A small university workshop builds single machines to order for nearby hospitals. One hospital wants a human-shaped nurse assistant robot for its isolation room. Each visit there costs staff a change of protective clothing. From another room, over Wi-Fi, a nurse must be able to see and talk to the patient, hand over medicine, take temperature and pulse, and give oxygen until someone arrives.

The patient sits or lies in bed. The robot drives on level, hard floors with low door strips, between bed and wall. It is wiped down after use and lifted by one person. Used medicine cups go into the robot and are disinfected there. Nobody may be exposed to whatever disinfects them.

Anyone in the room must be able to stop all motion with one blow. Nothing may move again until it is deliberately restarted. Neither a stop nor a lost connection may cut off the oxygen. When power fails, an arm may sink but not drop.

The robot must work with the ward's 10 ml medicine cups (26 mm across the rim, 33 mm high) and with oxygen masks that have a 6 mm nipple.

| Need | Target |
|---|---|
| Number | 1 a year |
| Height | at most 1,100 mm |
| Width, arms hanging | at most 600 mm |
| Length, arms hanging | at most 400 mm |
| Mass | at most 12 kg |
| Travel | at least 0.15 m/s, over 5 mm strips |
| Load in the grasping hand | 50 g |
| Load of a finger on the pulse sensor | 100 g |
| Load on the tray | 1 kg |
| Cup offered | 450 to 650 mm high, beyond the robot's front edge, unspilt |
| Caller's picture | at least 150 mm wide, its middle 800 to 1,000 mm high |
| Oxygen | 2 l/min for 15 min; mask reaches 1.5 m |
| Supply | 12 V, 2 h between charges |
| Materials and bought parts | at most 1,500 US dollars |

## Design

**What the room asks of the layout**

Two requirements pull against each other. The face and hands must be high enough for a patient in bed, yet the footprint is limited to 600 x 400 mm and one person lifts the robot. So I put the heavy things low: motors in a plinth, battery and then oxygen above them in the legs, and lighter things such as boards, servos and the tablet higher up. Legs, waist and neck are rigid. Every extra joint there would cost a drive and carry everything above it.

My mass budget is 9.7 kg. Solid plastic sheet may bring it nearer 11 kg, so I size the drives for 11 kg, or 108 N.

**Getting over the door strip**

Two driven wheels and castors would be cheaper. But a 68 mm wheel meets a 5 mm strip at 31.5 degrees. With about 59 N on the front axle, that needs 59 x 0.61 = 36 N of push. A driven rear pair would have to give it alone, at 36 x 0.034 / 2 = 0.61 N m a wheel. A driven front pair would have to climb on its own, at 59 x 0.034 x 0.522 / 2 = 0.52 N m a wheel. Both are above the motors' rating. So all four wheels are driven. At their rated 0.5 N m they push with 4 x 0.5 / 0.034 = 59 N.

The robot steers by skidding, and turning on the spot is the hardest duty. With a wheelbase of 254 mm and a track of 370 mm, each wheel needs 0.8 x 108 x 127 / (4 x 185) = 15 N, or 0.5 N m. That is the full rating, with 1.2 N m at the peak, so turns must be short. At 60 rpm the robot covers 0.21 m/s. The gearbox bushes carry the wheels. Each motor is turned about its shaft so that its gearbox stays 12 mm off the floor, level with the bumper's edge.

**A body for one robot**

Moulded or thermoformed shells need tools that one robot can't pay for, and large printed shells are slow and hard to wipe. The money goes into flat work instead: 4 mm white ABS, laser-cut and cemented, with 3 mm rear covers. Sawn 20 x 20 x 2 mm aluminium angle stands behind the screwed edges. Of the plastic panels, only the torso and neck sides are bent, warm, over a form. The chassis is routed from 9 mm plywood. Printing is kept for shapes that sheet can't easily give, such as the camera box, stop box and waste bin.

The tray is a closed box. Its floor is the same sheet that closes the legs. With 10 N at the front edge, the moment is 10 x 105 = 1,050 N mm. Two skins 15 mm apart take it as 70 N each, about 0.1 MPa.

**Two arms from hobby servos**

The budget rules out industrial actuators. Standard-case hobby servos drive every joint of the arms and hands, and a micro servo tilts the camera.

Each arm is a flat strip that lifts and bends in one plane. A shoulder ledge swings that plane forward about an upright axis. The swing servo therefore works against no weight, and one lift axis serves for both sideways and forward lifting.

The left arm is the heavier case. A 100 g finger 0.35 m from the lift axis gives 0.34 N m, and I estimate 0.59 N m for the arm itself and 0.05 N m for its 30 g sleeve, so 0.98 N m in all. The servo used at the elbows gives 0.67 N m steadily and would fail here. The lifts get a stronger one with 1.07 N m. The other axes compare as follows:

| Axis | Needs, N m (estimated) | Servo gives steadily, N m |
|---|---|---|
| Right lift | 0.89 | 1.07 |
| Left elbow | 0.46 | 0.67 |
| Right elbow | 0.39 | 0.67 |
| Left wrist | 0.2 | 0.33 |
| Right wrist, roll | under 0.1 | 0.33 |
| Camera tilt | under 0.01 | 0.06 |

Hanging the ledge straight on the swing servo would put about 1.5 N m of overturning moment into its output. Instead, a turned aluminium spindle runs in two 20 x 32 x 7 mm ball bearings. With their middles 7 mm apart they see 1.5 / 0.007 = 210 N each, a small part of their rating. The housing is printed in nylon powder. The seats for the bearings and the servo's collar are then bored in one set-up, because a print alone won't hold a bearing in line.

At the lifts, the elbows and the left wrist, a small flanged bearing behind the servo faces its output, so each joint is held at both ends. The links are 8 mm ABS, routed. Around a servo's window, 0.98 N m gives about 0.65 MPa in the 37 mm strip and 1.5 MPa in the ledge's 27 mm. ABS yields near 40 MPa, so strength isn't the limit. The brackets are 2 mm aluminium, laser-cut and bent.

**Holding a cup without spilling**

The right hand has two jaws on geared cranks with guide links, so the jaws stay parallel from shut to 53 mm open. On a cup, 0.33 N m gives about 0.33 / (2 x 0.031 x 0.84) = 6 N a jaw. Holding 50 g needs less than 1 N. The firmware must stop closing at 0.5 A, so that the cup isn't crushed. The cup stands in a 23.5 mm well in the tray, where the jaws can find it.

A pitching wrist would keep the cup level anywhere, but it adds a drive at the end of the arm. I accept a wrist that only rolls. The cup is offered with the forearm hanging almost straight, and leans about 16 degrees. I estimate that 10 ml spills from 26.

**Oxygen, waste and electricity in one body**

A 40 litre cylinder at 2 l/min lasts 20 minutes. The battery stands below it, parted from it by a shelf with closed corners, and the harness passes the oxygen bay inside a conduit. But the lamp, its switch and the valve's coils lie in that bay, so how far a leak can enrich its air must be worked out before release. The valve latches, so neither a stop nor a dead supply changes it. A flow sensor ahead of it shows an empty cylinder or a kinked tube. The 2.1 m tube hangs in a coil behind the waist.

Used cups go in at the left hip. A cup measures 41 mm across its corners and the throat is 43 mm clear. An ultraviolet lamp hangs over the bin, behind a shade, and a switch cuts it when the leg cover comes off.

A sealed 12 V, 7 Ah battery feeds drives and logic through separate fuses. All servos together draw 8.6 A steadily, and their converter gives 15 A. The stop relay holds itself in, so it stays out after a stop until start is pressed. When servo power drops, a second relay shorts the servos' supply and their motors act as dampers.

The stop button on the back faces up. Facing backward at 680 mm, a push of about 18 N could tip the robot over its front wheels. Facing up, the blow goes down between the axles. A bump from behind can still tip it, so both axles stand as far forward as the offered cup allows. With the weight 115 mm behind the front axle, it takes 108 x 0.115 / 0.68 = 18 N at 680 mm; with the axles 20 mm further back it would take 15 N. That is still little, and less with both arms forward. So weight must move back, or a skid go under the bumper, before it is tried that way.

A patient lying in front can hardly reach a button on the back. So a second one, in series with the first, faces up from the tray, above the front axle. Its contacts hang through the tray's floor into a printed cover on two screws, and its leads run inside the tray to the torso.

Over the shoulder, each arm's leads run in a 6 mm sleeve, clipped on the ledge and inside the torso, with a 190 mm loop between ledge and torso for the swing.

**Building and mending it**

I build upward: chassis with motors, plinth, battery, legs, oxygen shelf, waist, chest with boards, shoulders, neck, arms, head, then tray and covers. Four thumb screws open the oxygen bay. A swing servo's centre screw is reached down the hollow spindle. With that and four ear screws out, the servo drops away and the bearings stay.

**Check against the brief**

- Height 1,000 mm (about 1,007 mm with the camera tilted up), width about 490 mm (under 600 mm with the sleeves' slack), length about 370 mm over the screw heads, against 1,100, 600 and 400 mm: met.
- Mass: 9.7 kg budgeted, about 11 kg likely; to be weighed.
- Speed 0.21 m/s against 0.15: met. Door strip: met on paper, to be tested.
- Hand load of 50 g: met on paper. Finger load of 100 g: to be tested. The left lift has only 9 % in reserve over an estimated arm weight with its sleeve, so the test must be made with the sleeve on.
- Tray, 1 kg: met, as 0.1 MPa is far below ABS's yield, even tripled at the holes.
- Cup at about 530 mm high, within 450 to 650: met. With the wrist turned as it picked the cup up, it gets only about 35 mm past the tray and 20 mm past the bumper, which is the price of the simple wrist. Spilling is to be tested.
- Picture: an 8 inch screen behind a window 176 mm wide, centred at 880 mm: met.
- Oxygen for 20 minutes: met. Mask's reach: met, as the tube is 2.1 m long and needs about 0.35 m to get round the robot to its front.
- 12 V supply: met. Two hours: to be tested. At a mean of 2.2 A, I count on 5 of the 7 Ah.
- Stop all motion with one blow: missed in part. Anyone standing by can cut every drive at the back, and the patient can at the tray, but raised arms then sink. Brakes would hold the arms but burden the left lift: may they sink after a stop, as when power fails?
- Restart, and oxygen after a stop or a lost connection: met by the circuit, as the valve moves only on a pulse. How gently the arms sink is to be tested.
- Seeing, talking, temperature and pulse: the devices are in the model, but their readings and the Wi-Fi link are to be tested.
- Wiping down: the ward's disinfectant has to be tried on cemented ABS, which some crack.
- Used cups disinfected: not shown. Cups shade one another from the single lamp, so the dose on hidden faces must be measured, and lamp or bin changed if it falls short.
- Nobody exposed to the lamp: missed for fingers pushed deep into the open hopper, which would be lit. The shade keeps direct light from the front slot and the hand hole. A self-closing flap must cover the hopper's mouth, as the throat has no room for one, with a switch that cuts the lamp as it opens. Its hinge, spring and switch have still to be worked out beside the hanging left arm.
- Cost: not costed, so the 1,500 dollars are still open; all parts must be priced before ordering. Flat sheet, sawn angle and hobby servos serve it.

Known weaknesses remain. No joint has a brake, so the arms sag without power and the gripper lets go. Nothing senses a mask that has slipped off, and the cylinder's pressure shows only on its gauge. So a bought finger-clip oximeter with its own battery comes with the robot, and is worn while oxygen flows. It reports to the computer by Bluetooth, which alerts the nurse when saturation falls below the limit set for the patient, or when the clip falls silent. The wheels have no encoders. The servos and leads behind the arms are hard to wipe, so each arm wears a loose sleeve over them that comes off for washing. It is sewn from coated nylon, 350 mm round and 300 mm long, with a slit at the top for the ledge and a hook-and-loop seam. At 100 g/m2 the cloth weighs 11 g, and the whole sleeve may weigh 30 g. Whether it catches in an elbow has to be tried. Only the firmware keeps the hands off tray and chest.

The hopper's flap, the finger clip and the arms' washable sleeves aren't in the model that follows, nor is the firmware. I can't release the robot to you before the flap and firmware are done, the tipping, the lamp's dose and the effect of an oxygen leak are dealt with, and you have settled whether the arms may sink after a stop.

design.py (build123d, millimetres) builds the pieces and their assembly, and ends with product, the parts list, where each made piece names the folder of its shop programs. Its other words: bodies: what moves as one, the first standing still; joins: how the copies of a body hold; joints: a tree, each at 0 in the pose drawn; loops: pins that close a linkage; couples: gears, screws, belts and cables; rolls: how it runs on the floor; cables: drawn only; order: each copy with the way it comes from, and how far; show: about six seconds of the product at work; along: threaded on before the wire is fixed; carries: the load of its use; yearly: how many are made in a year; spec: the ratings, loads, sizes and flows of such a product; drives: what moves each axis; tools: tool points with their payload. Part 1 of 4:

FILE: design.py
"""Sebok, a remote-controlled nurse robot: a white board body on four driven wheels, with two servo arms
a gripper, a tablet for a face, a tilting camera, a medicine tray and an oxygen mask.
Left and right are the robot's own: its left is +x, its front is -y, and the face of the chest is y = 0."""
import math
from contextlib import contextmanager
from functools import cache

from build123d import *


# ---------------------------------------------------------------- stock and fastenings
SHEET = 4
COVER = 3  # the four rear covers
METAL, BEND_R = 2, 2  # brackets and gripper
ANGLE, GAUGE = 20, 10  # aluminium angle, and its holes from the corner
INSET = SHEET + GAUGE  # screw heads from a panel's edge
CLEAR, PILOT = 3.2, 2.3  # for 2.9 tapping screws
FINE_CLEAR, FINE_PILOT = 2.4, 1.7  # for 2.2 tapping screws
M3_CLEAR, INSERT_D, INSERT_L = 3.4, 4, 4  # M3 heat-set insert
HORN_CLEAR, HORN_INSERT_D, CLINCH_D = 2.7, 3.5, 4.2  # M2.5 screw and its heat-set insert; M3 clinch nut
LEAD_IN = 0.3  # chamfer at the mouths of seats and on the ends of pivots
TIE_MOUNT, TIE_SADDLE, TIE_X, HAND_TIE_X = 12.5, 3, 22, 70  # cable tie mounts: side, height under the leads, places along the links
BUNDLE_D, LEAD_D = 6, 2.6  # an arm's leads in their braided sleeve, and one servo's three cores
P_CLIP_W, P_CLIP_T, P_CLIP_REACH = 10, 1.2, 9.5  # nylon P-clip on that sleeve: its band, and from the sleeve's middle to its screw
P_CLIP_RISE = BUNDLE_D / 2 + P_CLIP_T
SIDES = {"left": 1, "right": -1}
# ABS is joined to ABS with solvent cement, and to aluminium and plywood with acrylic adhesive
# Machine screws without a lock nut come with a dry nylon patch on the thread; liquid threadlocker would crack the ABS

# ---------------------------------------------------------------- base
DECK_W, DECK_Z, SKIRT_Z, BUMPER_W = 338, 67, 12, 382
BASE_FRONT, BASE_REAR = -113, 250
CHASSIS_T = 9
CHASSIS_W, CHASSIS_Z = DECK_W - 2 * SHEET, DECK_Z - SHEET - CHASSIS_T
CHASSIS_WINDOWS = [(0, -30, 236, 76), (0, 190, 236, 68), (-142, 130, 24, 56), (142, 130, 24, 56),  # x, y, width, length
                   (-143, 2, 24, 44), (143, 2, 24, 44), (-96, 124, 40, 42), (96, 124, 40, 42), (0, 124, 32, 42), (-98, 56, 26, 70)]
RAIL_L, RAIL_FACE_X, RAIL_TOP_X = 304, (-141, 0, 141), (-110, 0, 110)
WHEEL_D, WHEEL_W, RIM_D, WHEEL_X = 68, 26, 52, 172  # WHEEL_X: the tyre's inner face
AXLE_Z, AXLES = WHEEL_D / 2, {"front": -69, "rear": 185}  # as far forward as the offered cup allows, against a push from behind
MOTOR_X, MOTOR_OFF, MOTOR_RING = 160, 7, 31  # 37 mm gear motor: its face, its shaft off centre, its M3 circle
MOTOR_HOLES = [(MOTOR_RING / 2 * math.cos(a), MOTOR_RING / 2 * math.sin(a) - MOTOR_OFF) for a in map(math.radians, range(30, 360, 60))]
MOTOR_CLOCK = 60  # the motor is turned about its shaft until its gearbox lies no lower than the bumper
MOTOR_SCREWS = [tuple(Vector(MOTOR_HOLES[k]).rotate(Axis.Z, MOTOR_CLOCK))[:2] for k in (2, 4, 5)]
MOTOR_BRACKET_W, MOTOR_FOOT, MOTOR_LEG, MOTOR_WING, MOTOR_NOTCH = 38, 26, 38, 25, 48
MOTOR_FOOT_HOLES = [(x, y) for x in (6, 18) for y in (-13, 13)]
MOTOR_FOOT_X = MOTOR_X - BEND_R - MOTOR_FOOT
COUPLING_X, COUPLING_L, COUPLING_AF, COUPLING_SET = 167, 22, 12, 7  # the 12 mm hexagon of model wheels
DRIVER_AT, DRIVER_PITCH, DRIVER_LIFT = (45, 125), 37, 5  # L298N modules under the chassis
BATTERY, BATTERY_Y, BATTERY_SINK = (151, 65, 95), 55, 2  # 12 V 7 Ah block
BATTERY_Z = CHASSIS_Z + CHASSIS_T - BATTERY_SINK
STRAP_W, STRAP_T, STRAP_X = 20, 1.5, -35
RELAY_AT, RELAY_EAR, BASE_CABLE_AT = (96, 36), 21, (96, 78)
TERMINAL_AT, TERMINAL_PITCH, TERMINAL_H = (96, 59), 5.7, 18.3  # five-way lever terminal

# ---------------------------------------------------------------- legs, hopper and tray
LEG_W, LEG_D, LEG_TOP = 274, 120, 422
LEG_IN = LEG_W / 2 - SHEET
SLOT_W, SLOT_Z = 16, (81, 393)
LEG_FRONT_Z = (95, 104, 214, 223, 378, 387)
SWITCH_PANEL_Z, LEG_COVER_Z = (95, 160), (245, 360)
HAND_HOLE, HAND_HOLE_Z = (84, 76), 362  # behind the oxygen regulator's gauge and knob
FOOT_CLEAT_L, FOOT_HOLES = 68, (-20, 20)
SHELF_Z, SHELF_NOTCH = 182, ANGLE + 0.5
RISER_AT, CONDUIT_D, CONDUIT_WALL = (36, 17), 20, 1.5  # the harness goes up the left leg in a conduit
CABLE_HOLE, PLUG_HOLE, VALVE_LEAD_AT, LAMP_LEAD_AT = 18, 10, (-50, 40), (72, 18)
SWITCH_X, FUSE_Z, SWITCH_Z, SOCKET_Z, SOCKET_DEEP = 94, 160, 126, 92, 18.5
LOGIC_FUSE_X, SWITCH_POLE = 70, 5.5  # the main switch's two poles lie so far above and below its middle
CYLINDER_Y, CYLINDER_D, CYLINDER_H, CRADLE_BACK, CRADLE_LIP, CRADLE_H = 44, 63.5, 135, 12, 20, 80  # size M2 oxygen cylinder
VALVE_AT, VALVE_PITCH, TUBE_NOTCH_X = (-80, 55), 34, -80
FLOW_AT, FLOW_PITCH, FLOW_H = (-116, 69), 24, 22  # the oxygen's flow sensor
PORT_Y, PORT_Z = 20, 9  # the tube fittings of valve and flow sensor, from their middles and their feet
HOOK_NECK, HOOK_HEAD = (16, 32), (40, 8)  # the oxygen tube's coil hangs on it behind the waist
HOPPER_X, HOPPER_Z = 164, (402, 432, 440)
HOPPER_W, HOPPER_Y, CHUTE_X = 50, 53, 107  # CHUTE_X: the floor's lip, over the bin
HOOD_X, HOOD_Z, HOOD_WALL = 90, 458, 2  # the throat reaches so far into the torso, and is 43 clear; a medicine cup is 41 across its corners
BIN_AT, BIN, BIN_WALL, KERB_W = (83, HOPPER_Y), (58, 66, 180), 1.35, 5  # it passes the rear upright on its way out
LAMP_AT, SHADE_X, SHADE_Z = (72, HOPPER_Y), 49, 345
INTERLOCK_Z, INTERLOCK_PRESSED, INTERLOCK_T, INTERLOCK_HOLES = 395, 7.9, 6.4, (-4.75, 4.75)  # 20 x 10 microswitch, which opens at 9.1
WAIST_Z = LEG_TOP + SHEET
TRAY_W, TRAY_D, TRAY_RIM_Z, TRAY_Z = 172, 105, 443, 441
MASK_AT, MASK_EAR, MASK_STEM = (-111, -80), (-134, 50), 16  # ears of the tray: how far out, how deep
HAND_EAR = (118, 40)
POD_AT, POD, THERMOMETER_D = (2, -62), (30, 40, 48), 21
CUP_AT = (-60, -55)
CUP_WELL, CUP_SEAT_D = 23.5, 36  # the cup stands in a well, where the gripper finds it
TRAY_STOP_AT, STOP_SLOT = (58, AXLES["front"]), (31, 16)  # the second stop button; the slot for its nut and leads: width, and how far it runs on toward the chest
STOP_COVER, STOP_COVER_SCREWS = (37, 53, 46), [(0, -32.5), (0, 32.5)]  # under the tray, round that button's contacts
JET_D, JET_Z = 0.8, 10  # the Venturi mask's nozzle
NIPPLE_D, NIPPLE_Z, CONNECTOR_D, CONNECTOR_L = 6, (-30, -14), 9, 32  # the 6 mm nipple of oxygen masks, and the tube's soft connector

# ---------------------------------------------------------------- torso, neck and head
CHEST_W, WAIST_W, KINK_Z, KINK_R, SHOULDER_Z, TORSO_D = 305, 238, 633, 150, 733, 90
TORSO_IN, TORSO_MID = TORSO_D - 2 * SHEET, TORSO_D / 2
TAPER = math.degrees(math.atan2((CHEST_W - WAIST_W) / 2, KINK_Z - WAIST_Z))
NECK_W, FLARE_W, FLARE_Z, NECK_Z, NECK_R = 98, 144, 772, 793, 4
FLARE = math.degrees(math.atan2((FLARE_W - NECK_W) / 2, FLARE_Z - SHOULDER_Z))
CROSSBAR_L, CROSSBAR_FACE_X, CROSSBAR_TOP_X = 200, (-93, 93), (-80, 80)
WAIST_BAR_L, WAIST_BAR_FACE_X, WAIST_BAR_TOP_X = 164, (-74, 74), (-62, 62)
CORNER_Z, CORNER_PAIR, CORNER_L = 711, (-5, 5), 20
NECK_CLEAT_Z, FLARE_CLEAT, NECK_CLEAT_L = 786, 18, 14  # FLARE_CLEAT: down the flare from its top
NAME_PLATE, NAME_PLATE_AT = (56, 20, 3), (76, 676)
STOP_Z, SPEAKER_AT = 680, (70, 640)  # on the back
STOP_BOX, STOP_WALL, STOP_OUT, START_DOWN = (48, 74, 54), 2, 32, 60  # width, height, depth; the stop button from the back, the start button from the top
ARM_CABLE_AT, GROMMET_D = (116, 73), 13  # behind the ledge
TORSO_CLIP_Z, NECK_WINDOW = 684, (110, 36)  # the clip that holds an arm's leads under the grommet; the way into the neck
HEAD_W, HEAD_H, HEAD_Z, HEAD_Y, HEAD_D = 245, 147, 804, 35, 38
HEAD_TOP, HEAD_IN, HEAD_MID = HEAD_Z + HEAD_H, HEAD_D - 2 * SHEET, HEAD_Y + HEAD_D / 2
WINDOW, SCREEN_Z, TABLET_EYE = (176, 108), 880, (-98, 906)
TABLET, TABLET_KEYS = (210, 125, 8), (40, 84)  # its power and volume keys lie along the top edge
USB_A, USB_C = (12, 4.5, 12), (8.25, 2.4, 6.65)  # the plugs' shells: width, height, length
USB_A_GRIP, USB_C_GRIP = (14, 14), (8, 9)  # right-angle grips: how far out, and the tail's length
HEAD_CLEAT_Z, HEAD_CABLE_AT, MICROPHONE_X = (830, 925), (-22, 938), 80
THROAT, THROAT_Y = 31, 2  # slope of the strip between neck and face, and where its underside starts
THROAT_TOP = NECK_Z + (HEAD_Y - THROAT_Y) * math.tan(math.radians(THROAT))
TILT_Y, TILT_Z = 49, 976  # tilted down, the lens looks past the face and the throat onto the tray
CAMERA_W, CAMERA_Z, CAMERA_D, CAMERA_BACK, CAMERA_WALL = 52, (-17, 24), 30, 10, 2  # heights and back from the tilt axis
CAMERA_LENS, CAMERA_LAMP = (-11, 5), (8, 16)
BLOCK_X, BLOCK_H, POST_W = (-64, -31), 35, 8
POST_FOOT, POST_TENON, PIVOT_X = 16, 10, 13  # PIVOT_X: the pivot screw's outer end

# The boards on the carrier inside the chest, seen from the back: middle, size, screw holes
CARRIER, CARRIER_Z, CARRIER_T, BOSS_H, PCB = (204, 164), 562, 2, 8, 1.6
BOARDS = {
    "Control board": ((-48, -29), (100, 100), [(x, y) for x in (-46, 46) for y in (-46, 46)]),
    "Computer": ((51, -40), (85, 56), [(x, y) for x in (-39, 19) for y in (-24.5, 24.5)]),  # Raspberry Pi holes, 58 x 49
    "Servo converter": ((-66, 48), (60, 50), [(x, y) for x in (-26.5, 26.5) for y in (-21.5, 21.5)]),
    "Logic converter": ((5, 48), (46, 24), [(-19, -8), (19, 8)]),
    "Sound module": ((70, 48), (44, 30), [(-18, -11), (18, 11)]),
}
SERVO_KINDS = ["Arm", "Lift", "Arm", "Hand", "Camera", "Arm", "Lift", "Arm", "Hand", "Hand"]  # left swing to wrist, camera, right swing to gripper
SERVO_PLUGS, CAMERA_PLUG = [(-31 + 7 * k, 20) for k in range(len(SERVO_KINDS))], SERVO_KINDS.index("Camera")
CONTROL_PLUGS = {"supply": (-43, -4), "logic": (-43, -21), "valve": (-27, -35), "lamp": (-14.5, -35), "pulse": (-3, -35), "thermometer": (12, -35),
                 "wheels": (30, -35), "flow": (45, 24)}
CONTROL_RESTS, TERMINAL_STEP = [(-46, -11), (-3, 44)], 5.08  # posts under its screw terminals and behind its servo plugs; the terminals' pitch
USB_SOCKETS = [(44, y, PCB + 11.5) for y in (-19, -1)]  # the computer's upper two
BOARD_CORNER, NANO_AT = 2, (24, -7)

# ---------------------------------------------------------------- servos, in the servo's frame: z along the output, 0 under the ears
SERVO_L, SERVO_W, SERVO_EARS, EAR_T, SERVO_UP, SERVO_DOWN = 40.4, 20, 54.5, 2.5, 10, 26.7  # standard servo case
SERVO_MID, SERVO_PLAY, LEAD_Z = -10.1, 0.3, -22.7
CASE_TIE_Z = -20  # the tie that holds a servo's lead on the side of its case, in front of the idler
SERVO_TORQUES = {"Lift": (1.07, 2.6), "Arm": (0.67, 1.76), "Hand": (0.33, 1), "Camera": (0.06, 0.18)}  # N m: steadily, and stalled at 6 V
EAR_HOLES = [(SERVO_MID + x, y) for x in (-24.75, 24.75) for y in (-5, 5)]  # 49.5 x 10
COLLAR_D, COLLAR_Z, SPLINE_D, SPLINE_TEETH, SPLINE_Z = 13, 11.6, 5.9, 25, 15.4  # 25T spline
HORN_D, HORN_T, HORN_Z, HORN_RING, HORN_SINK, HORN_ACCESS = 20, 2.5, 17.5, 14, 1, 6.5
HORN_HOLES = [(HORN_RING / 2 * math.cos(a), HORN_RING / 2 * math.sin(a)) for a in map(math.radians, (45, 135, 225, 315))]
BRACKET_SIDE, BRACKET_BACK, BRACKET_LIP, BRACKET_W = 15, 32, 9, (38, 58)  # outside of web and back; widths at back and ears
BRACKET_WEB_HOLES = [(12, -11), (12, 11)]
IDLER_R, IDLER_W, IDLER_FOOT, IDLER_HOLES = 34, 18, 20, (45, 53)  # web and screws from the axis
STAY_X, STAY_WEB = sum(IDLER_HOLES) / 2, 12  # the left forearm's double idler: its middle along the link, its bend across it
IDLER_D, IDLER_B, IDLER_FLANGE, SHIM_T = 8, 4, 0.9, 0.5  # F693 flanged bearing
IDLER_SEAT = IDLER_D - 0.01  # N7
MICRO_L, MICRO_W, MICRO_EARS, MICRO_UP, MICRO_DOWN, MICRO_MID = 22.8, 12.2, 32.3, 6.8, 15.9, -5.3  # micro servo case
MICRO_HOLES, MICRO_HORN_Z, MICRO_HORN_T, MICRO_HORN = (-19.2, 8.6), 15, 1.5, (11, 7)
MICRO_LEAD_Z, MICRO_HORN_RISE = -12.5, 45  # the horn points forward and up, clear of the ear's screw
MICRO_X = -CAMERA_W / 2 + MICRO_HORN_T - MICRO_HORN_Z

# ---------------------------------------------------------------- arms; a link's x runs along it from its axis, z = 0 is its front
SWING_X, SWING_Y, LIFT_X, LIFT_Z, ARM_Y = 123, 34, 193, 749, -14  # ARM_Y: front of the upper arm
LINK_W, LINK_T, LINK_HEAD, LINK_TAIL, PILOT_DEPTH = 37, 8, 28, 20, 6
UPPER_L, FORE_L = 122, 105
CUFF = [(62, LINK_W / 2), (66, 23), (85, 31), (FORE_L, 31)]  # along the forearm, half width
LEFT_WRIST, HAND_L, PALM_TURN = (85, -4), 124, 35.5
PIN_HOLE, UPPER_PIN_HOLES, FORE_PIN_HOLES = 2, [(40, -4), (40, 4)], [(39, -4), (39, 4), (92, -25), (92, 25)]  # small holes in the right arm's face
ROLL_X = 97.5  # ears of the right wrist servo, along the forearm
LEDGE_T, LEDGE_IN, LEDGE_STEP, LEDGE_OUT, LEDGE_Z = 10, 106, 142, 212, (735, 742, 762)
LEDGE_Y = ARM_Y + LINK_T - HORN_SINK + HORN_Z - EAR_T - LEDGE_T
BLOCK_OUT, BLOCK_SINK, BLOCK_R, SPIGOT_D = 150, 7.2, 6, 8
LEDGE_CLIP_Z, LEDGE_CLIP_DIP = 748, 20  # the screw of the clip on the block's outer end; the leads leave it so many degrees downward
SWING_LOOP_R, SWING_LOOP_AT = 24, (145, 118)  # the leads' loop behind the ledge: its bends, and the middle of its turn
DOWEL_D, DOWEL_L, DOWEL_X, DOWEL_Z = 3, 10, (114, 142), 752  # between ledge and block
SWING_BEARING = (20, 32, 7)  # 6804
SWING_SEAT = SWING_BEARING[1] - 0.08  # press fit in nylon
HOUSING_D, HOUSING_TOP, HOUSING_FLANGE, HOUSING_HOLE = 38, 740.5, (42, 10), 16.6
COLLAR_SEAT, COLLAR_SEAT_Z = COLLAR_D + 0.1, (SERVO_UP - EAR_T + SERVO_PLAY, 11)  # centres the servo on the bearings
SWING_HORN_Z = 723
SWING_EAR_Z = SWING_HORN_Z - HORN_Z + EAR_T
LIFT_POSE, ELBOW_POSE, WRIST_POSE = {"left": 7.5, "right": 16.5}, {"left": 19.5, "right": 37.5}, 23.5
CLIP, CLIP_X, CLIP_SCREWS, CLIP_BOSS = (20, 38, 30), -4, [(-5.5, -12), (-5.5, 12)], 6  # the sensor block on the left hand
SENSOR_BOARD, SENSOR_HOLES, SENSOR_LEAD, PULSE_SENSOR = (44, 28), (-17.5, 17.5), (0, -12), (27, 20, 13)

# ---------------------------------------------------------------- gripper; x outward, y along the fingers, z = 0 the palm's back
GEAR_MODULE, GEAR_TEETH, BACKLASH = 2, 14, 0.3
GEAR_X = GEAR_MODULE * GEAR_TEETH / 2
CRANK_L, GUIDE_AT, FINGER_TIP, TIP_R = 31, (4.5, 19), (-12.9, 46.7), 5
KNUCKLE = (GUIDE_AT[0] - GEAR_X, GUIDE_AT[1])
CRANK_POSE, CRANK_SHUT, CRANK_OPEN = 21, 7.5, 80
PALM_NECK, PALM_AXIS, PALM_NECK_W, PALM_TAB = 30.7, 14, 22, (54, 18)
STANDOFF_L, PIVOT_D, PIVOT_PLAY, END_PLAY, REAR_FINGER_T = 8, 5, 0.05, 0.2, 3
GEAR_Z = HORN_Z - EAR_T - STANDOFF_L
STANDOFFS = [(GEAR_X - x, y) for x, y in EAR_HOLES if x > 0 or y < 0]
PALM_PIVOTS = [(-GEAR_X, 0), GUIDE_AT, (-GUIDE_AT[0], GUIDE_AT[1])]

UP, DOWN, FORWARD, BACKWARD, LEFT, RIGHT = (0, 0, 1), (0, 0, -1), (0, -1, 0), (0, 1, 0), (1, 0, 0), (-1, 0, 0)
ON, UNDER = (Align.CENTER, Align.CENTER, Align.MIN), (Align.CENTER, Align.CENTER, Align.MAX)


# ================================================================ helpers
def sin(degrees):
    return math.sin(math.radians(degrees))


def cos(degrees):
    return math.cos(math.radians(degrees))


def tan(degrees):
    return math.tan(math.radians(degrees))


def frame(origin, x=LEFT, z=UP):
    return Location(Plane(origin=origin, x_dir=x, z_dir=z))


def mirrored(half):
    """An outline that is symmetric about x = 0, from its half at +x."""
    return half + [(-x, y) for x, y in reversed(half)]


def both(x, heights):
    return [(s * x, z) for s in (-1, 1) for z in heights]


def rectangle(x0, x1, y0, y1, radius=0, mode=Mode.ADD):
    with Locations(((x0 + x1) / 2, (y0 + y1) / 2)):
        if radius:
            RectangleRounded(abs(x1 - x0), abs(y1 - y0), radius, mode=mode)
        else:
            Rectangle(abs(x1 - x0), abs(y1 - y0), mode=mode)


def polygon(points, mode=Mode.ADD):
    area = sum(a[0] * b[1] - b[0] * a[1] for a, b in zip(points, points[1:] + points[:1]))
    Polygon(*(points if area > 0 else points[::-1]), align=None, mode=mode)


def circles(points, d, mode=Mode.SUBTRACT):
    with Locations(*points):
        Circle(d / 2, mode=mode)


def strip(a, b, width, mode=Mode.ADD):
    SlotCenterPoint(((a[0] + b[0]) / 2, (a[1] + b[1]) / 2), b, width, mode=mode)


def round_corners(sketch, points, radius):
    fillet([sketch.vertices().sort_by_distance((*p, 0))[0] for p in points], radius)


def block(x0, x1, y0, y1, z0, z1, mode=Mode.ADD):
    with Locations(((x0 + x1) / 2, (y0 + y1) / 2, (z0 + z1) / 2)):
        Box(abs(x1 - x0), abs(y1 - y0), abs(z1 - z0), mode=mode)


def posts(points, d, z0, z1, mode=Mode.ADD):
    with Locations(*[(x, y, z0) for x, y in points]):
        Cylinder(d / 2, z1 - z0, align=ON, mode=mode)


def bores(points, d, z0, z1):
    posts(points, d, z0, z1, Mode.SUBTRACT)


def rod(start, way, d, length, mode=Mode.ADD):
    with Locations(Location(Plane(origin=start, z_dir=way))):
        Cylinder(d / 2, length, align=ON, mode=mode)


def countersink(mouth, way, d):
    """The lead-in at the mouth of a hole of diameter d, which runs along way."""
    with Locations(Location(Plane(origin=mouth, z_dir=way))):
        Cone(d / 2 + LEAD_IN, d / 2, LEAD_IN, align=ON, mode=Mode.SUBTRACT)


def turned(profile):
    """A solid of revolution about z, from (radius, z) corners."""
    with BuildPart() as part:
        with BuildSketch(Plane.XZ):
            polygon(profile)
        revolve(axis=Axis.Z)
    return part.part


def ring(bore, outside, height):
    return turned([(bore / 2, 0), (outside / 2, 0), (outside / 2, height), (bore / 2, height)])


def plain_panel(width, y0, y1, thickness=SHEET, screws=(), holes=()):
    """A rectangle of sheet, with screw holes and other holes as (x, y, diameter)."""
    with BuildPart() as panel:
        with BuildSketch():
            rectangle(-width / 2, width / 2, y0, y1)
            for x, y, d in [*((x, y, CLEAR) for x, y in screws), *holes]:
                circles([(x, y)], d)
        extrude(amount=thickness)
    return panel.part


def flange_end(flange):
    """Where a flange ends along x, and the spans in y over which it meets its bend."""
    end = flange.bounding_box().max.X
    edges = [e.bounding_box() for e in flange.edges() if e.bounding_box().min.X > end - 1e-4]
    return end, [(e.min.Y, e.max.Y) for e in edges]


def folded(flanges, angles, radius, thickness):
    """Sheet that is bent across x. Each flange is a sketch, and starts at x = 0 after its bend; a positive angle folds up."""
    with BuildPart() as part:
        place = Location()
        for flange, angle in zip(flanges, [*angles, 0]):
            extrude([place * face for face in flange.faces()], thickness, dir=Plane(place).z_dir)
            if angle:
                end, spans = flange_end(flange)
                centre = Pos(end, 0, thickness + radius if angle > 0 else -radius)
                hinge = Axis((place * centre).position, Plane(place).y_dir * -math.copysign(1, angle))
                for y0, y1 in spans:
                    section = Face(Wire.make_polygon([(end, y0, 0), (end, y1, 0), (end, y1, thickness), (end, y0, thickness)]))
                    revolve(place * section, hinge, abs(angle))
                place = place * centre * Rot(0, -angle, 0) * Pos(0, 0, -centre.position.Z)
    return part.part


def angle_bar(z0, z1, first, second, second_d=PILOT, nuts=()):
    """20 x 20 x 2 angle along z, with pilot holes in the leg along x, other holes in the leg along y, and holes for clinch nuts in both."""
    with BuildPart() as bar:
        with BuildSketch(Plane.XY.offset(z0)):
            polygon([(0, 0), (ANGLE, 0), (ANGLE, METAL), (METAL, METAL), (METAL, ANGLE), (0, ANGLE)])
        extrude(amount=z1 - z0)
        for heights, d in ((first, PILOT), (nuts, CLINCH_D)):
            for z in heights:
                rod((GAUGE, 0, z), BACKWARD, d, METAL, Mode.SUBTRACT)
        for heights, d in ((second, second_d), (nuts, CLINCH_D)):
            for z in heights:
                rod((0, GAUGE, z), LEFT, d, METAL, Mode.SUBTRACT)
    return bar.part


# ================================================================ base
RAIL_SCREWS = [(x, CHASSIS_Z - GAUGE) for x in RAIL_FACE_X]
RAIL_TOP_SCREWS = [(x, y) for x in RAIL_TOP_X for y in (BASE_FRONT + GAUGE, BASE_REAR - INSET)]
FOOT_SCREWS = both(LEG_IN - GAUGE, [LEG_D / 2 + y for y in FOOT_HOLES])
DRIVER_HOLES = both(DRIVER_PITCH / 2, (-DRIVER_PITCH / 2, DRIVER_PITCH / 2))
RELAY_SCREW = (RELAY_AT[0], RELAY_AT[1] - RELAY_EAR)
CHASSIS_PILOTS = [
    *RAIL_TOP_SCREWS, *FOOT_SCREWS, RELAY_SCREW,
    *[(s * (MOTOR_FOOT_X + x), axle + y) for s in (-1, 1) for axle in AXLES.values() for x, y in MOTOR_FOOT_HOLES],
    *[(s * DRIVER_AT[0] + x, DRIVER_AT[1] + y) for s in (-1, 1) for x, y in DRIVER_HOLES],
]


def make_chassis():
    """The plywood floor that carries motors, battery and legs"""
    length, width, _ = BATTERY
    with BuildPart() as chassis:
        with BuildSketch():
            rectangle(-CHASSIS_W / 2, CHASSIS_W / 2, BASE_FRONT, BASE_REAR - SHEET)
            for x, y, w, l in CHASSIS_WINDOWS:
                rectangle(x - w / 2, x + w / 2, y - l / 2, y + l / 2, 10, Mode.SUBTRACT)
            for y in (BATTERY_Y - width / 2 - 1, BATTERY_Y + width / 2 + 1):
                strip((STRAP_X - STRAP_W / 2, y), (STRAP_X + STRAP_W / 2, y), 7, Mode.SUBTRACT)
            circles([BASE_CABLE_AT], CABLE_HOLE)
            circles(CHASSIS_PILOTS, 2)
        extrude(amount=CHASSIS_T)
        with BuildSketch(Plane.XY.offset(CHASSIS_T)):  # the battery's seat
            rectangle(-length / 2 - 1, length / 2 + 1, BATTERY_Y - width / 2 - 7, BATTERY_Y + width / 2 + 7, 4)
        extrude(amount=-BATTERY_SINK, mode=Mode.SUBTRACT)
    return chassis.part


def make_deck():
    length, width, _ = BATTERY
    with BuildPart() as deck:
        with BuildSketch():
            rectangle(-DECK_W / 2, DECK_W / 2, BASE_FRONT, BASE_REAR)
            rectangle(-length / 2 - 1, length / 2 + 1, BATTERY_Y - width / 2 - 3, BATTERY_Y + width / 2 + 3, 2, Mode.SUBTRACT)
            circles([BASE_CABLE_AT], CABLE_HOLE)
            circles([*FOOT_SCREWS, RELAY_SCREW], CLEAR)
        extrude(amount=SHEET)
    return deck.part


def make_bumper():
    return plain_panel(BUMPER_W, SKIRT_Z, DECK_Z, screws=RAIL_SCREWS)


def make_rear_skirt():
    return plain_panel(CHASSIS_W, SKIRT_Z, DECK_Z - SHEET, screws=RAIL_SCREWS)


def make_side_skirt():
    middle = (BASE_FRONT + BASE_REAR) / 2
    with BuildPart() as skirt:
        add(plain_panel(BASE_REAR - BASE_FRONT, SKIRT_Z, DECK_Z - SHEET))
        with BuildSketch():  # behind each wheel the motor's screws lie open
            for y in AXLES.values():
                rectangle(y - middle - MOTOR_NOTCH / 2, y - middle + MOTOR_NOTCH / 2, 0, AXLE_Z + 9, 6)
        extrude(amount=SHEET, mode=Mode.SUBTRACT)
    return skirt.part


def make_base_rail():
    return angle_bar(-RAIL_L / 2, RAIL_L / 2, RAIL_FACE_X, RAIL_TOP_X, CLEAR)


def motor_bracket_sheet():
    axle = CHASSIS_Z - METAL - BEND_R - AXLE_Z
    with BuildSketch() as foot:
        rectangle(0, MOTOR_FOOT, -MOTOR_BRACKET_W / 2, MOTOR_BRACKET_W / 2)
        round_corners(foot, [(0, -MOTOR_BRACKET_W / 2), (0, MOTOR_BRACKET_W / 2)], 2)
        circles(MOTOR_FOOT_HOLES, CLEAR)
    with BuildSketch() as leg:
        half = MOTOR_BRACKET_W / 2
        polygon([(0, -half), (3, -half), (6, -MOTOR_WING), (MOTOR_LEG, -MOTOR_WING), (MOTOR_LEG, half), (0, half)])
        round_corners(leg, [(MOTOR_LEG, -MOTOR_WING), (MOTOR_LEG, half)], 4)
        circles([(axle, 0)], 12.5)  # the gear motor's boss
        circles([(axle - y, -x) for x, y in MOTOR_SCREWS], M3_CLEAR)
    return [foot.sketch, leg.sketch], [90], BEND_R, METAL


def make_motor_bracket():
    return folded(*motor_bracket_sheet())


# ================================================================ legs, hopper and tray
LEG_SCREW_X = LEG_W / 2 - INSET
LEG_FRONT_SCREWS, SWITCH_PANEL_SCREWS, LEG_COVER_SCREWS = (both(LEG_SCREW_X, z) for z in (LEG_FRONT_Z, SWITCH_PANEL_Z, LEG_COVER_Z))
VALVE_SCREWS = [(VALVE_AT[0] + s * VALVE_PITCH / 2, VALVE_AT[1]) for s in (-1, 1)]
FLOW_SCREWS = [(FLOW_AT[0] + s * FLOW_PITCH / 2, FLOW_AT[1]) for s in (-1, 1)]
PANEL_NECKS = {"Fuse holder": (-SWITCH_X, FUSE_Z), "Logic fuse holder": (-LOGIC_FUSE_X, FUSE_Z), "Charging socket": (-SWITCH_X, SOCKET_Z)}
LEG_SIDE_SCREWS = both(LEG_D / 2 - INSET, LEG_FRONT_Z)
WAIST_SCREWS = [(x, TORSO_D - INSET) for x in WAIST_BAR_TOP_X]
HOPPER_RUN = Vector(HOPPER_X - LEG_W / 2, 0, HOPPER_Z[1] - HOPPER_Z[0])
HOPPER_SIDES = (HOPPER_Y - HOPPER_W / 2, HOPPER_Y + HOPPER_W / 2)
INTERLOCK_Y = LEG_D - SHEET - INTERLOCK_PRESSED
SHADE_HOLES = [(INTERLOCK_Y - LEG_D / 2, INTERLOCK_Z + z) for z in INTERLOCK_HOLES]
POD_CABLE_Y = POD_AT[1] + POD[1] - 10
STOP_COVER_AT = (TRAY_STOP_AT[0], TRAY_STOP_AT[1] + STOP_SLOT[1] / 2)


def chute_z(x):
    """The height of the hopper floor's underside."""
    return HOPPER_Z[0] + (x - LEG_W / 2) * HOPPER_RUN.Z / HOPPER_RUN.X


def make_upright():
    """Both flanges are drilled alike, so that one piece serves all four corners"""
    heights = sorted({z - DECK_Z for z in LEG_FRONT_Z + SWITCH_PANEL_Z})
    return angle_bar(0, LEG_TOP - DECK_Z, heights, heights, nuts=[z - DECK_Z for z in LEG_COVER_Z])


def make_foot_cleat():
    return angle_bar(-FOOT_CLEAT_L / 2, FOOT_CLEAT_L / 2, [], FOOT_HOLES, CLEAR)


def make_leg_front():
    with BuildPart() as panel:
        with BuildSketch():
            rectangle(-LEG_W / 2, LEG_W / 2, DECK_Z, LEG_TOP)
            rectangle(-SLOT_W / 2, SLOT_W / 2, *SLOT_Z, mode=Mode.SUBTRACT)  # it also airs the oxygen bay
            circles(LEG_FRONT_SCREWS, CLEAR)
        extrude(amount=SHEET)
    return panel.part


def make_right_leg_side():
    return plain_panel(LEG_D - 2 * SHEET, DECK_Z, LEG_TOP, screws=LEG_SIDE_SCREWS)


def make_left_leg_side():
    with BuildPart() as panel:
        add(make_right_leg_side())
        fore, aft = (y - LEG_D / 2 for y in HOPPER_SIDES)
        block(fore - SHEET, aft + SHEET, chute_z(LEG_IN), LEG_TOP, 0, SHEET, Mode.SUBTRACT)  # the hopper lies in this notch
    return panel.part


def make_switch_panel():
    """The back of the battery bay"""
    with BuildPart() as panel:
        with BuildSketch():
            rectangle(-LEG_W / 2, LEG_W / 2, DECK_Z, SHELF_Z)
            circles(SWITCH_PANEL_SCREWS, CLEAR)
            circles(PANEL_NECKS.values(), 12.2)  # M12 necks of the fuse holders and the charging socket
            with Locations((-SWITCH_X, SWITCH_Z)):
                Rectangle(28.5, 22, mode=Mode.SUBTRACT)  # cut-out of a 31 x 25 rocker switch
            with Locations((0, SHELF_Z - 30)), GridLocations(12, 0, 7, 1):
                SlotOverall(28, 4, rotation=90, mode=Mode.SUBTRACT)  # battery vents
        extrude(amount=COVER)
    return panel.part


def make_leg_cover():
    """The back of the oxygen bay, on four thumb screws. Through its hand hole the gauge is read and the cylinder shut"""
    with BuildPart() as panel:
        with BuildSketch():
            rectangle(-LEG_W / 2, LEG_W / 2, SHELF_Z, LEG_TOP)
            circles(LEG_COVER_SCREWS, M3_CLEAR)
            with Locations((0, HAND_HOLE_Z)):
                RectangleRounded(*HAND_HOLE, 12, mode=Mode.SUBTRACT)
            strip((-TUBE_NOTCH_X, SHELF_Z - 5), (-TUBE_NOTCH_X, SHELF_Z + 10), 10, Mode.SUBTRACT)  # for the oxygen tube
            with Locations((-VALVE_AT[0], LEG_TOP - 50)), GridLocations(12, 0, 5, 1):
                SlotOverall(40, 4, rotation=90, mode=Mode.SUBTRACT)
        extrude(amount=COVER)
    return panel.part


def make_shelf():
    """With its four corners and the conduit cemented in, it parts the oxygen from the battery"""
    with BuildPart() as shelf:
        with BuildSketch():
            rectangle(-LEG_IN, LEG_IN, SHEET + SHELF_NOTCH, LEG_D - SHEET - SHELF_NOTCH)
            rectangle(SHELF_NOTCH - LEG_IN, LEG_IN - SHELF_NOTCH, SHEET, LEG_D - SHEET)
            circles([RISER_AT], CONDUIT_D + 0.2)
            circles(VALVE_SCREWS + FLOW_SCREWS, CLEAR)
        extrude(amount=SHEET)
    return shelf.part


def make_shelf_corner():
    """It closes the hollow of an upright, once the shelf has passed down"""
    width = SHELF_NOTCH - METAL
    return plain_panel(width, -width / 2, width / 2)


CONDUIT_L = WAIST_Z - SHELF_Z + SHEET


def make_conduit():
    """It takes the harness from the battery bay to the torso, shut off from the oxygen"""
    return ring(CONDUIT_D - 2 * CONDUIT_WALL, CONDUIT_D, CONDUIT_L)


def make_lamp_shade():
    """It hangs beside the bin to below its rim, between the ultraviolet lamp and both the slot and the hand hole"""
    return plain_panel(LEG_D - 2 * SHEET, SHADE_Z, LEG_TOP, holes=[(*at, FINE_CLEAR) for at in SHADE_HOLES])


def make_cylinder_cradle():
    """The oxygen cylinder is strapped into its hollow. It stands at the side, so that the cylinder comes out backward"""
    with BuildPart() as cradle:
        with BuildSketch():
            strip((0, 0), (0, CRADLE_BACK), CYLINDER_D)
            circles([(0, 0)], CYLINDER_D)
            rectangle(-CYLINDER_D, CYLINDER_D, -CYLINDER_D, CRADLE_LIP, mode=Mode.SUBTRACT)
        extrude(amount=CRADLE_H)
        with BuildSketch():  # its foot
            rectangle(-CYLINDER_D / 2 - 3, CYLINDER_D / 2 + 3, CRADLE_LIP, CYLINDER_D / 2 + CRADLE_BACK + 10, 4)
            circles([(0, 0)], CYLINDER_D)
        extrude(amount=3)
    return cradle.part


def make_waste_bin():
    """It stands under the hopper and the ultraviolet lamp"""
    with BuildPart() as tub:
        with BuildSketch():
            RectangleRounded(BIN[0], BIN[1], 8)
        extrude(amount=BIN[2])
        with BuildSketch(Plane.XY.offset(BIN_WALL)):
            RectangleRounded(BIN[0] - 2 * BIN_WALL, BIN[1] - 2 * BIN_WALL, 8 - BIN_WALL)
        extrude(amount=BIN[2], mode=Mode.SUBTRACT)
    return tub.part


def make_bin_kerb():
    """It keeps the bin under the hopper while the robot drives"""
    x, y = BIN[0] / 2 + 0.5, BIN[1] / 2 + 0.5
    with BuildPart() as kerb:
        with BuildSketch():
            RectangleRounded(2 * (x + KERB_W), 2 * (y + KERB_W), 6 + KERB_W)
            RectangleRounded(2 * x, 2 * y, 6, mode=Mode.SUBTRACT)
        extrude(amount=SHEET)
    return kerb.part


def make_hopper_cheek():
    """It runs on under the waist plate, to the lip over the bin."""
    _, knee, top = HOPPER_Z
    with BuildPart() as cheek:
        with BuildSketch():
            polygon([(CHUTE_X, chute_z(CHUTE_X)), (HOPPER_X, knee), (HOPPER_X, top), (LEG_W / 2, top), (LEG_W / 2, LEG_TOP), (CHUTE_X, LEG_TOP)])
        extrude(amount=SHEET)
    return cheek.part


def make_hopper_floor():
    return plain_panel(HOPPER_W, 0, round(math.hypot(HOPPER_X - CHUTE_X, HOPPER_Z[1] - chute_z(CHUTE_X))))


def make_hopper_hood():
    """It shuts the hopper's throat off from the boards in the torso"""
    height, half = HOOD_Z - WAIST_Z, HOPPER_W / 2
    wall_x = WAIST_W / 2 - SHEET / cos(TAPER) - HOOD_X
    with BuildPart() as hood:
        with BuildSketch(Plane.XZ):
            polygon([(-HOOD_WALL, 0), (wall_x, 0), (wall_x + (height + HOOD_WALL) * tan(TAPER), height + HOOD_WALL), (-HOOD_WALL, height + HOOD_WALL)])
        extrude(amount=half + HOOD_WALL, both=True)
        block(0, 2 * wall_x, -half, half, 0, height, Mode.SUBTRACT)
    return hood.part


def make_waist_plate():
    """The top of the legs and the floor of the tray in one, with an ear for the mask."""
    with BuildPart() as plate:
        with BuildSketch() as outline:
            rectangle(-LEG_W / 2, LEG_W / 2, 0, LEG_D)
            rectangle(-TRAY_W / 2, TRAY_W / 2, -TRAY_D, 0)
            for x, depth in (MASK_EAR, HAND_EAR):
                rectangle(0, x, -TRAY_D, depth - TRAY_D)
                round_corners(outline, [(x, -TRAY_D), (x, depth - TRAY_D)], 10)
            rectangle(HOOD_X, LEG_W / 2, *HOPPER_SIDES, mode=Mode.SUBTRACT)
            neck_end = LEG_D + HOOK_NECK[1]  # the hook for the oxygen tube
            rectangle(TUBE_NOTCH_X - HOOK_NECK[0] / 2, TUBE_NOTCH_X + HOOK_NECK[0] / 2, LEG_D, neck_end)
            rectangle(TUBE_NOTCH_X - HOOK_HEAD[0] / 2, TUBE_NOTCH_X + HOOK_HEAD[0] / 2, neck_end, neck_end + HOOK_HEAD[1], 3)
            round_corners(outline, [(TUBE_NOTCH_X + s * HOOK_NECK[0] / 2, LEG_D) for s in (-1, 1)], 3)
            circles([MASK_AT], MASK_STEM + 0.6)
            strip(MASK_AT, (MASK_AT[0], MASK_EAR[1] - TRAY_D + 5), 8, Mode.SUBTRACT)  # the tube comes away with the mask
            circles([RISER_AT], CONDUIT_D + 0.2)
            circles([VALVE_LEAD_AT, LAMP_LEAD_AT], PLUG_HOLE)  # stopped with silicone round the leads
            circles(WAIST_SCREWS, CLEAR)
            strip(TRAY_STOP_AT, (TRAY_STOP_AT[0], TRAY_STOP_AT[1] + STOP_SLOT[1]), STOP_SLOT[0], Mode.SUBTRACT)
            circles([(STOP_COVER_AT[0] + x, STOP_COVER_AT[1] + y) for x, y in STOP_COVER_SCREWS], PILOT)
        extrude(amount=SHEET)
    return plate.part


def make_tray_front():
    return plain_panel(TRAY_W, WAIST_Z, TRAY_RIM_Z)


def make_tray_side():
    return plain_panel(TRAY_D - SHEET, WAIST_Z, TRAY_RIM_Z)


def make_tray_top():
    return plain_panel(TRAY_W - 2 * SHEET, SHEET - TRAY_D, 0, holes=[(POD_AT[0], POD_CABLE_Y, 12), (*CUP_AT, CUP_WELL), (*TRAY_STOP_AT, 22.3)])


def make_cup_seat():
    """The floor of the cup's well, under the tray's top"""
    with BuildPart() as seat:
        posts([(0, 0)], CUP_SEAT_D, 0, COVER)
    return seat.part


def make_tray_stop_cover():
    """It shuts in the contacts of the tray's stop button; z = 0 lies against the tray's floor, and z runs down"""
    width, length, depth = STOP_COVER
    with BuildPart() as cover:
        with BuildSketch():
            RectangleRounded(width, length, 6)
        extrude(amount=depth)
        with BuildSketch():  # its lugs
            strip(*STOP_COVER_SCREWS, 9)
        extrude(amount=COVER)
        with BuildSketch():
            RectangleRounded(width - 2 * STOP_WALL, length - 2 * STOP_WALL, 4)
        extrude(amount=depth - STOP_WALL, mode=Mode.SUBTRACT)
        bores(STOP_COVER_SCREWS, CLEAR, 0, COVER)
    return cover.part


def make_thermometer_pod():
    """An arched stand; z runs from its back to its face."""
    width, depth, height = POD
    eye = height - width / 2
    with BuildPart() as pod:
        with BuildSketch():
            rectangle(-width / 2, width / 2, 0, eye)
            circles([(0, eye)], width, Mode.ADD)
        extrude(amount=depth)
        bores([(0, eye)], THERMOMETER_D + 0.3, depth - 16, depth)
        bores([(0, eye)], THERMOMETER_D - 4, 3, depth)
        rod((0, 0, 10), BACKWARD, 7, eye, Mode.SUBTRACT)  # the lead's way down
    return pod.part


# ================================================================ torso and neck
FLARE_CLEAT_AT = (NECK_W / 2 + FLARE_CLEAT * sin(FLARE), FLARE_Z - FLARE_CLEAT * cos(FLARE))  # on the outside of the flare
TORSO_SCREWS = [
    *both(CHEST_W / 2 - INSET, [CORNER_Z + z for z in CORNER_PAIR]),
    *[(x, SHOULDER_Z - INSET) for x in CROSSBAR_FACE_X],
    *both(NECK_W / 2 - INSET, [NECK_CLEAT_Z]),
]
CHEST_SCREWS = TORSO_SCREWS + both(FLARE_CLEAT_AT[0] - INSET * cos(FLARE), [FLARE_CLEAT_AT[1] - INSET * sin(FLARE)])
BACK_SCREWS = TORSO_SCREWS + [(x, WAIST_Z + GAUGE) for x in WAIST_BAR_FACE_X]
HOUSING_HOLES = both(HOUSING_HOLE, (-HOUSING_HOLE, HOUSING_HOLE))
CROSSBAR_SCREWS = [(x, y) for x in CROSSBAR_TOP_X for y in (INSET, TORSO_D - INSET)]


def torso_outline(top):
    with BuildSketch() as outline:
        polygon(mirrored([(WAIST_W / 2, WAIST_Z), (CHEST_W / 2, KINK_Z), (CHEST_W / 2, SHOULDER_Z),
                          (FLARE_W / 2, SHOULDER_Z), (NECK_W / 2, FLARE_Z), (NECK_W / 2, top)]))
        round_corners(outline, both(CHEST_W / 2, [KINK_Z]), KINK_R + SHEET)
        round_corners(outline, both(NECK_W / 2, [FLARE_Z]), NECK_R)
    return outline.sketch


def make_chest():
    with BuildPart() as chest:
        extrude(torso_outline(NECK_Z), SHEET)
        bores(CHEST_SCREWS, CLEAR, 0, SHEET)
        block(POD_AT[0] - 5, POD_AT[0] + 13, WAIST_Z, WAIST_Z + 9, 0, SHEET, Mode.SUBTRACT)  # the leads of thermometer and tray's stop button
    return chest.part


def make_back_cover():
    """With a window into the stop box, the loudspeaker's grille and vents for the boards"""
    with BuildPart() as cover:
        extrude(torso_outline(HEAD_Z), COVER)
        with BuildSketch():
            circles(BACK_SCREWS, CLEAR, Mode.ADD)
            with Locations((0, STOP_Z - STOP_BOX[1] / 2)):
                RectangleRounded(STOP_BOX[0] - 10, STOP_BOX[1] - 16, 5)
            with Locations(SPEAKER_AT):
                Circle(2)
                for count in (6, 12):
                    with PolarLocations(1.5 * count, count):
                        Circle(2)
            with Locations((0, WAIST_Z + 50), (0, KINK_Z - 50)), GridLocations(14, 0, 9, 1):
                SlotOverall(32, 4, rotation=90)
        extrude(amount=COVER, mode=Mode.SUBTRACT)
    return cover.part


def make_stop_box():
    """The stop button faces up, so that a blow on it goes into the wheels and can't tip the robot; y = 0 is the top, z runs backward"""
    width, height, depth = STOP_BOX
    with BuildPart() as box:
        with BuildSketch():
            rectangle(-width / 2, width / 2, -height, 0, 4)
        extrude(amount=depth)
        with BuildSketch():
            rectangle(STOP_WALL - width / 2, width / 2 - STOP_WALL, STOP_WALL - height, -SHEET, 2)
        extrude(amount=depth - STOP_WALL, mode=Mode.SUBTRACT)
        rod((0, 0, STOP_OUT), FORWARD, 22.3, SHEET, Mode.SUBTRACT)  # 22 mm stop button
        bores([(0, -START_DOWN)], 12.2, 0, depth)  # 12 mm start button
    return box.part


def torso_side_sheet(throat=False):
    """x runs down from the shoulder plate, and z inward."""
    tangent = (KINK_R + SHEET) * tan(TAPER / 2)
    length = (KINK_Z - WAIST_Z) / cos(TAPER) - tangent
    with BuildSketch() as upper:
        rectangle(0, SHOULDER_Z - SHEET - KINK_Z - tangent, -TORSO_IN / 2, TORSO_IN / 2)
    with BuildSketch() as lower:
        rectangle(0, length, -TORSO_IN / 2, TORSO_IN / 2)
        if throat:  # the hopper's throat, behind the left hand
            rectangle(length - (HOOD_Z - WAIST_Z) / cos(TAPER), length, *(TORSO_MID - y for y in HOPPER_SIDES), mode=Mode.SUBTRACT)
    return [upper.sketch, lower.sketch], [TAPER], KINK_R, SHEET


def make_left_torso_side():
    return folded(*torso_side_sheet(throat=True))


def make_right_torso_side():
    return folded(*torso_side_sheet())


def neck_side_sheet(s):
    """x runs down from the head's underside, and z outward; the throat strip lies on its sloping edge."""
    tangent = NECK_R * tan(FLARE / 2)
    throat_low = NECK_Z + (SHEET - THROAT_Y) * tan(THROAT)
    corners = [(SHEET, FLARE_Z + tangent), (SHEET, throat_low), (HEAD_Y, THROAT_TOP), (HEAD_Y, HEAD_Z - SHEET),
               (TORSO_D - SHEET, HEAD_Z - SHEET), (TORSO_D - SHEET, FLARE_Z + tangent)]
    with BuildSketch() as upper:
        polygon([(HEAD_Z - z, s * (y - TORSO_MID)) for y, z in corners])
    with BuildSketch() as flare:
        rectangle(0, (FLARE_Z - SHOULDER_Z) / cos(FLARE) - SHEET * tan(FLARE) - tangent, -TORSO_IN / 2, TORSO_IN / 2)
    return [upper.sketch, flare.sketch], [FLARE], NECK_R, SHEET


def make_left_neck_side():
    return folded(*neck_side_sheet(1))


def make_right_neck_side():
    return folded(*neck_side_sheet(-1))


def make_shoulder_plate():
    holes = []
    for s in (-1, 1):
        holes += [(s * SWING_X, SWING_Y, HOUSING_D + 0.4), (s * ARM_CABLE_AT[0], ARM_CABLE_AT[1], GROMMET_D)]
    screws = CROSSBAR_SCREWS + [(s * SWING_X + x, SWING_Y + y) for s in (-1, 1) for x, y in HOUSING_HOLES]
    with BuildPart() as plate:
        add(plain_panel(CHEST_W, SHEET, TORSO_D - SHEET, screws=screws, holes=holes))
        with BuildSketch(), Locations((0, TORSO_MID)):
            SlotOverall(*NECK_WINDOW)
        extrude(amount=SHEET, mode=Mode.SUBTRACT)
    return plate.part


def make_crossbar():
    return angle_bar(-CROSSBAR_L / 2, CROSSBAR_L / 2, CROSSBAR_FACE_X, CROSSBAR_TOP_X)


def make_waist_bar():
    return angle_bar(-WAIST_BAR_L / 2, WAIST_BAR_L / 2, WAIST_BAR_FACE_X, WAIST_BAR_TOP_X)


def make_corner_cleat():
    return angle_bar(-CORNER_L / 2, CORNER_L / 2, CORNER_PAIR, [])


def make_small_cleat():
    return angle_bar(-NECK_CLEAT_L / 2, NECK_CLEAT_L / 2, [0], [])

def make_throat_strip():
    return plain_panel(NECK_W, 0, (HEAD_Y - THROAT_Y) / cos(THROAT))


def make_neck_top():
    return plain_panel(NECK_W, HEAD_Y, TORSO_D - SHEET, holes=[(0, HEAD_MID + 3, CABLE_HOLE)])


def make_name_plate():
    return plain_panel(NAME_PLATE[0], -NAME_PLATE[1] / 2, NAME_PLATE[1] / 2, NAME_PLATE[2])


def make_board_carrier():
    """Cemented inside the chest, so that no screw shows there"""
    holes = [(x + u, y + v) for (x, y), _, screws in BOARDS.values() for u, v in screws]
    rests = [tuple(Vector(BOARDS["Control board"][0]) + Vector(at))[:2] for at in CONTROL_RESTS]
    with BuildPart() as carrier:
        with BuildSketch():
            RectangleRounded(*CARRIER, 6)
            for (x, y), (length, width), _ in BOARDS.values():
                if width > 40:
                    rectangle(x - length / 2 + 9, x + length / 2 - 9, y - width / 2 + 9, y + width / 2 - 9, 5, Mode.SUBTRACT)
        extrude(amount=CARRIER_T)
        posts(holes + rests, 6, CARRIER_T, BOSS_H)
        bores(holes, FINE_PILOT, 1.5, BOSS_H)
    return carrier.part


def board_blank(size, holes, d=2.7):
    with BuildSketch() as blank:
        RectangleRounded(*size, BOARD_CORNER)
        circles(holes, d)
    return blank.sketch


def make_control_board():
    """Arduino Nano, ten servo plugs, each with its fuse and shunt, the relay that brakes the servos, and the switches for valve and lamp"""
    with BuildPart() as board:
        extrude(board_blank(*BOARDS["Control board"][1:]), PCB)
    return board.part


# ================================================================ head and camera
HEAD_BACK_SCREWS = both(HEAD_W / 2 - INSET, HEAD_CLEAT_Z)
BLOCK_SCREWS = [(BLOCK_X[0] + 8, 0), (BLOCK_X[1] - 8, 0)]  # from inside the head


def make_bezel():
    with BuildPart() as bezel:
        with BuildSketch():
            rectangle(-HEAD_W / 2, HEAD_W / 2, HEAD_Z, HEAD_TOP)
            with Locations((0, SCREEN_Z)):
                Rectangle(*WINDOW, mode=Mode.SUBTRACT)
            circles([TABLET_EYE], 6.5)
        extrude(amount=SHEET)
    return bezel.part


def make_tablet_frame():
    """It centres the tablet behind the window, and is open at one end for the angled plug, and above for the keys"""
    with BuildPart() as surround:
        with BuildSketch():
            rectangle(SHEET - HEAD_W / 2, HEAD_W / 2 - SHEET, HEAD_Z + SHEET, HEAD_TOP - SHEET)
            rectangle(TABLET_KEYS[0] - 2, HEAD_W / 2, SCREEN_Z, HEAD_TOP, mode=Mode.SUBTRACT)
            with Locations((0, SCREEN_Z)):
                RectangleRounded(TABLET[0] + 0.6, TABLET[1] + 0.6, 6, mode=Mode.SUBTRACT)
            rectangle(0, HEAD_W / 2, SCREEN_Z - 15, SCREEN_Z + 15, mode=Mode.SUBTRACT)
        extrude(amount=SHEET)
    return surround.part


def make_head_floor():
    return plain_panel(HEAD_W, -HEAD_IN / 2, HEAD_IN / 2, holes=[(0, 3, CABLE_HOLE), (MICROPHONE_X, 3, 10)])


def make_head_top():
    with BuildPart() as top:
        add(plain_panel(HEAD_W, -HEAD_IN / 2, HEAD_IN / 2, screws=BLOCK_SCREWS))
        with Locations((0, TILT_Y - HEAD_MID)):
            Box(SHEET + 0.3, POST_TENON + 0.3, SHEET, align=ON, mode=Mode.SUBTRACT)
        block(*TABLET_KEYS, -HEAD_IN / 2, TABLET[2] - HEAD_IN / 2, 0, SHEET, Mode.SUBTRACT)  # a pen reaches the tablet's keys here
    return top.part


def make_head_side():
    return plain_panel(HEAD_IN, HEAD_Z + SHEET, HEAD_TOP - SHEET)


def make_head_back():
    with BuildPart() as cover:
        add(plain_panel(HEAD_W, HEAD_Z, HEAD_TOP, COVER, screws=HEAD_BACK_SCREWS))
        with BuildSketch():  # open at the top, so that the cover comes off the camera's leads
            strip((-HEAD_CABLE_AT[0], HEAD_CABLE_AT[1]), (-HEAD_CABLE_AT[0], HEAD_TOP + 5), 12)
        extrude(amount=COVER, mode=Mode.SUBTRACT)
    return cover.part


def make_servo_block():
    """It stands on the head; the camera's servo drops in from above with its lead. Drawn in that servo's frame, where y is down."""
    z0, z1 = (x - MICRO_X for x in BLOCK_X)
    top, foot, bed = TILT_Z - HEAD_TOP - BLOCK_H, TILT_Z - HEAD_TOP, MICRO_W / 2 + SERVO_PLAY
    with BuildPart() as housing:
        with BuildSketch(Plane.XY.offset(z0)):
            rectangle(TILT_Y - HEAD_Y - HEAD_D, TILT_Y - HEAD_Y, top, foot)
        extrude(amount=z1 - z0)
        fillet(housing.edges().filter_by(Axis.Y), 1.5)
        for length, floor in ((MICRO_L, -MICRO_DOWN - 1), (MICRO_EARS, 0)):
            block(MICRO_MID - length / 2 - SERVO_PLAY, MICRO_MID + length / 2 + SERVO_PLAY, top, bed, floor, z1, Mode.SUBTRACT)
        block(0, MICRO_MID + MICRO_L / 2 + 5, top, bed, -MICRO_DOWN - 1, MICRO_LEAD_Z + 3, Mode.SUBTRACT)  # room for the lead
        bores([(x, 0) for x in MICRO_HOLES], FINE_PILOT, -8, 0)
        for x, y in BLOCK_SCREWS:
            rod((TILT_Y - HEAD_MID - y, foot, x - MICRO_X), FORWARD, PILOT, 11, Mode.SUBTRACT)
    return housing.part


def micro_horn_outline(play=0):
    with BuildSketch() as arm:
        strip((0, 0), (-MICRO_HORN[0], 0), MICRO_HORN[1] + 2 * play)
    return arm.sketch


def make_camera_box():
    """Open at the front; y = 0 is the height of the tilt axis, and z runs forward from its back."""
    low, top = CAMERA_Z
    half, gap = CAMERA_W / 2, SHEET / 2 + 0.5
    with BuildPart() as box:
        block(-half, half, low, top, 0, CAMERA_D)
        block(2 * CAMERA_WALL - half, half - CAMERA_WALL, low + CAMERA_WALL, top - CAMERA_WALL, CAMERA_WALL, CAMERA_D, Mode.SUBTRACT)
        block(gap, half, -4.5, 4.5, 0, CAMERA_BACK + 4.5)  # boss of the pivot screw
        block(-gap, gap, low, -4.5, 0, CAMERA_BACK + 11, Mode.SUBTRACT)  # the post's slot
        block(-gap, gap, low, 7, 0, CAMERA_WALL, Mode.SUBTRACT)
        for x, d in ((gap, CLEAR), (PIVOT_X - INSERT_L - 1, INSERT_D), (PIVOT_X, INSERT_D + 1)):  # guide, insert, and the way to it
            rod((x, 0, CAMERA_BACK), LEFT, d, half, Mode.SUBTRACT)
        bores([(-12, -6)], 7, 0, CAMERA_WALL)
        seat = Plane(origin=(-half, 0, CAMERA_BACK), x_dir=(0, -sin(MICRO_HORN_RISE), -cos(MICRO_HORN_RISE)), z_dir=LEFT)
        extrude(seat * micro_horn_outline(0.15), MICRO_HORN_T, mode=Mode.SUBTRACT)
    return box.part


def make_camera_face():
    return plain_panel(CAMERA_W, *CAMERA_Z, holes=[(*CAMERA_LENS, 7.5), (*CAMERA_LAMP, 5)])
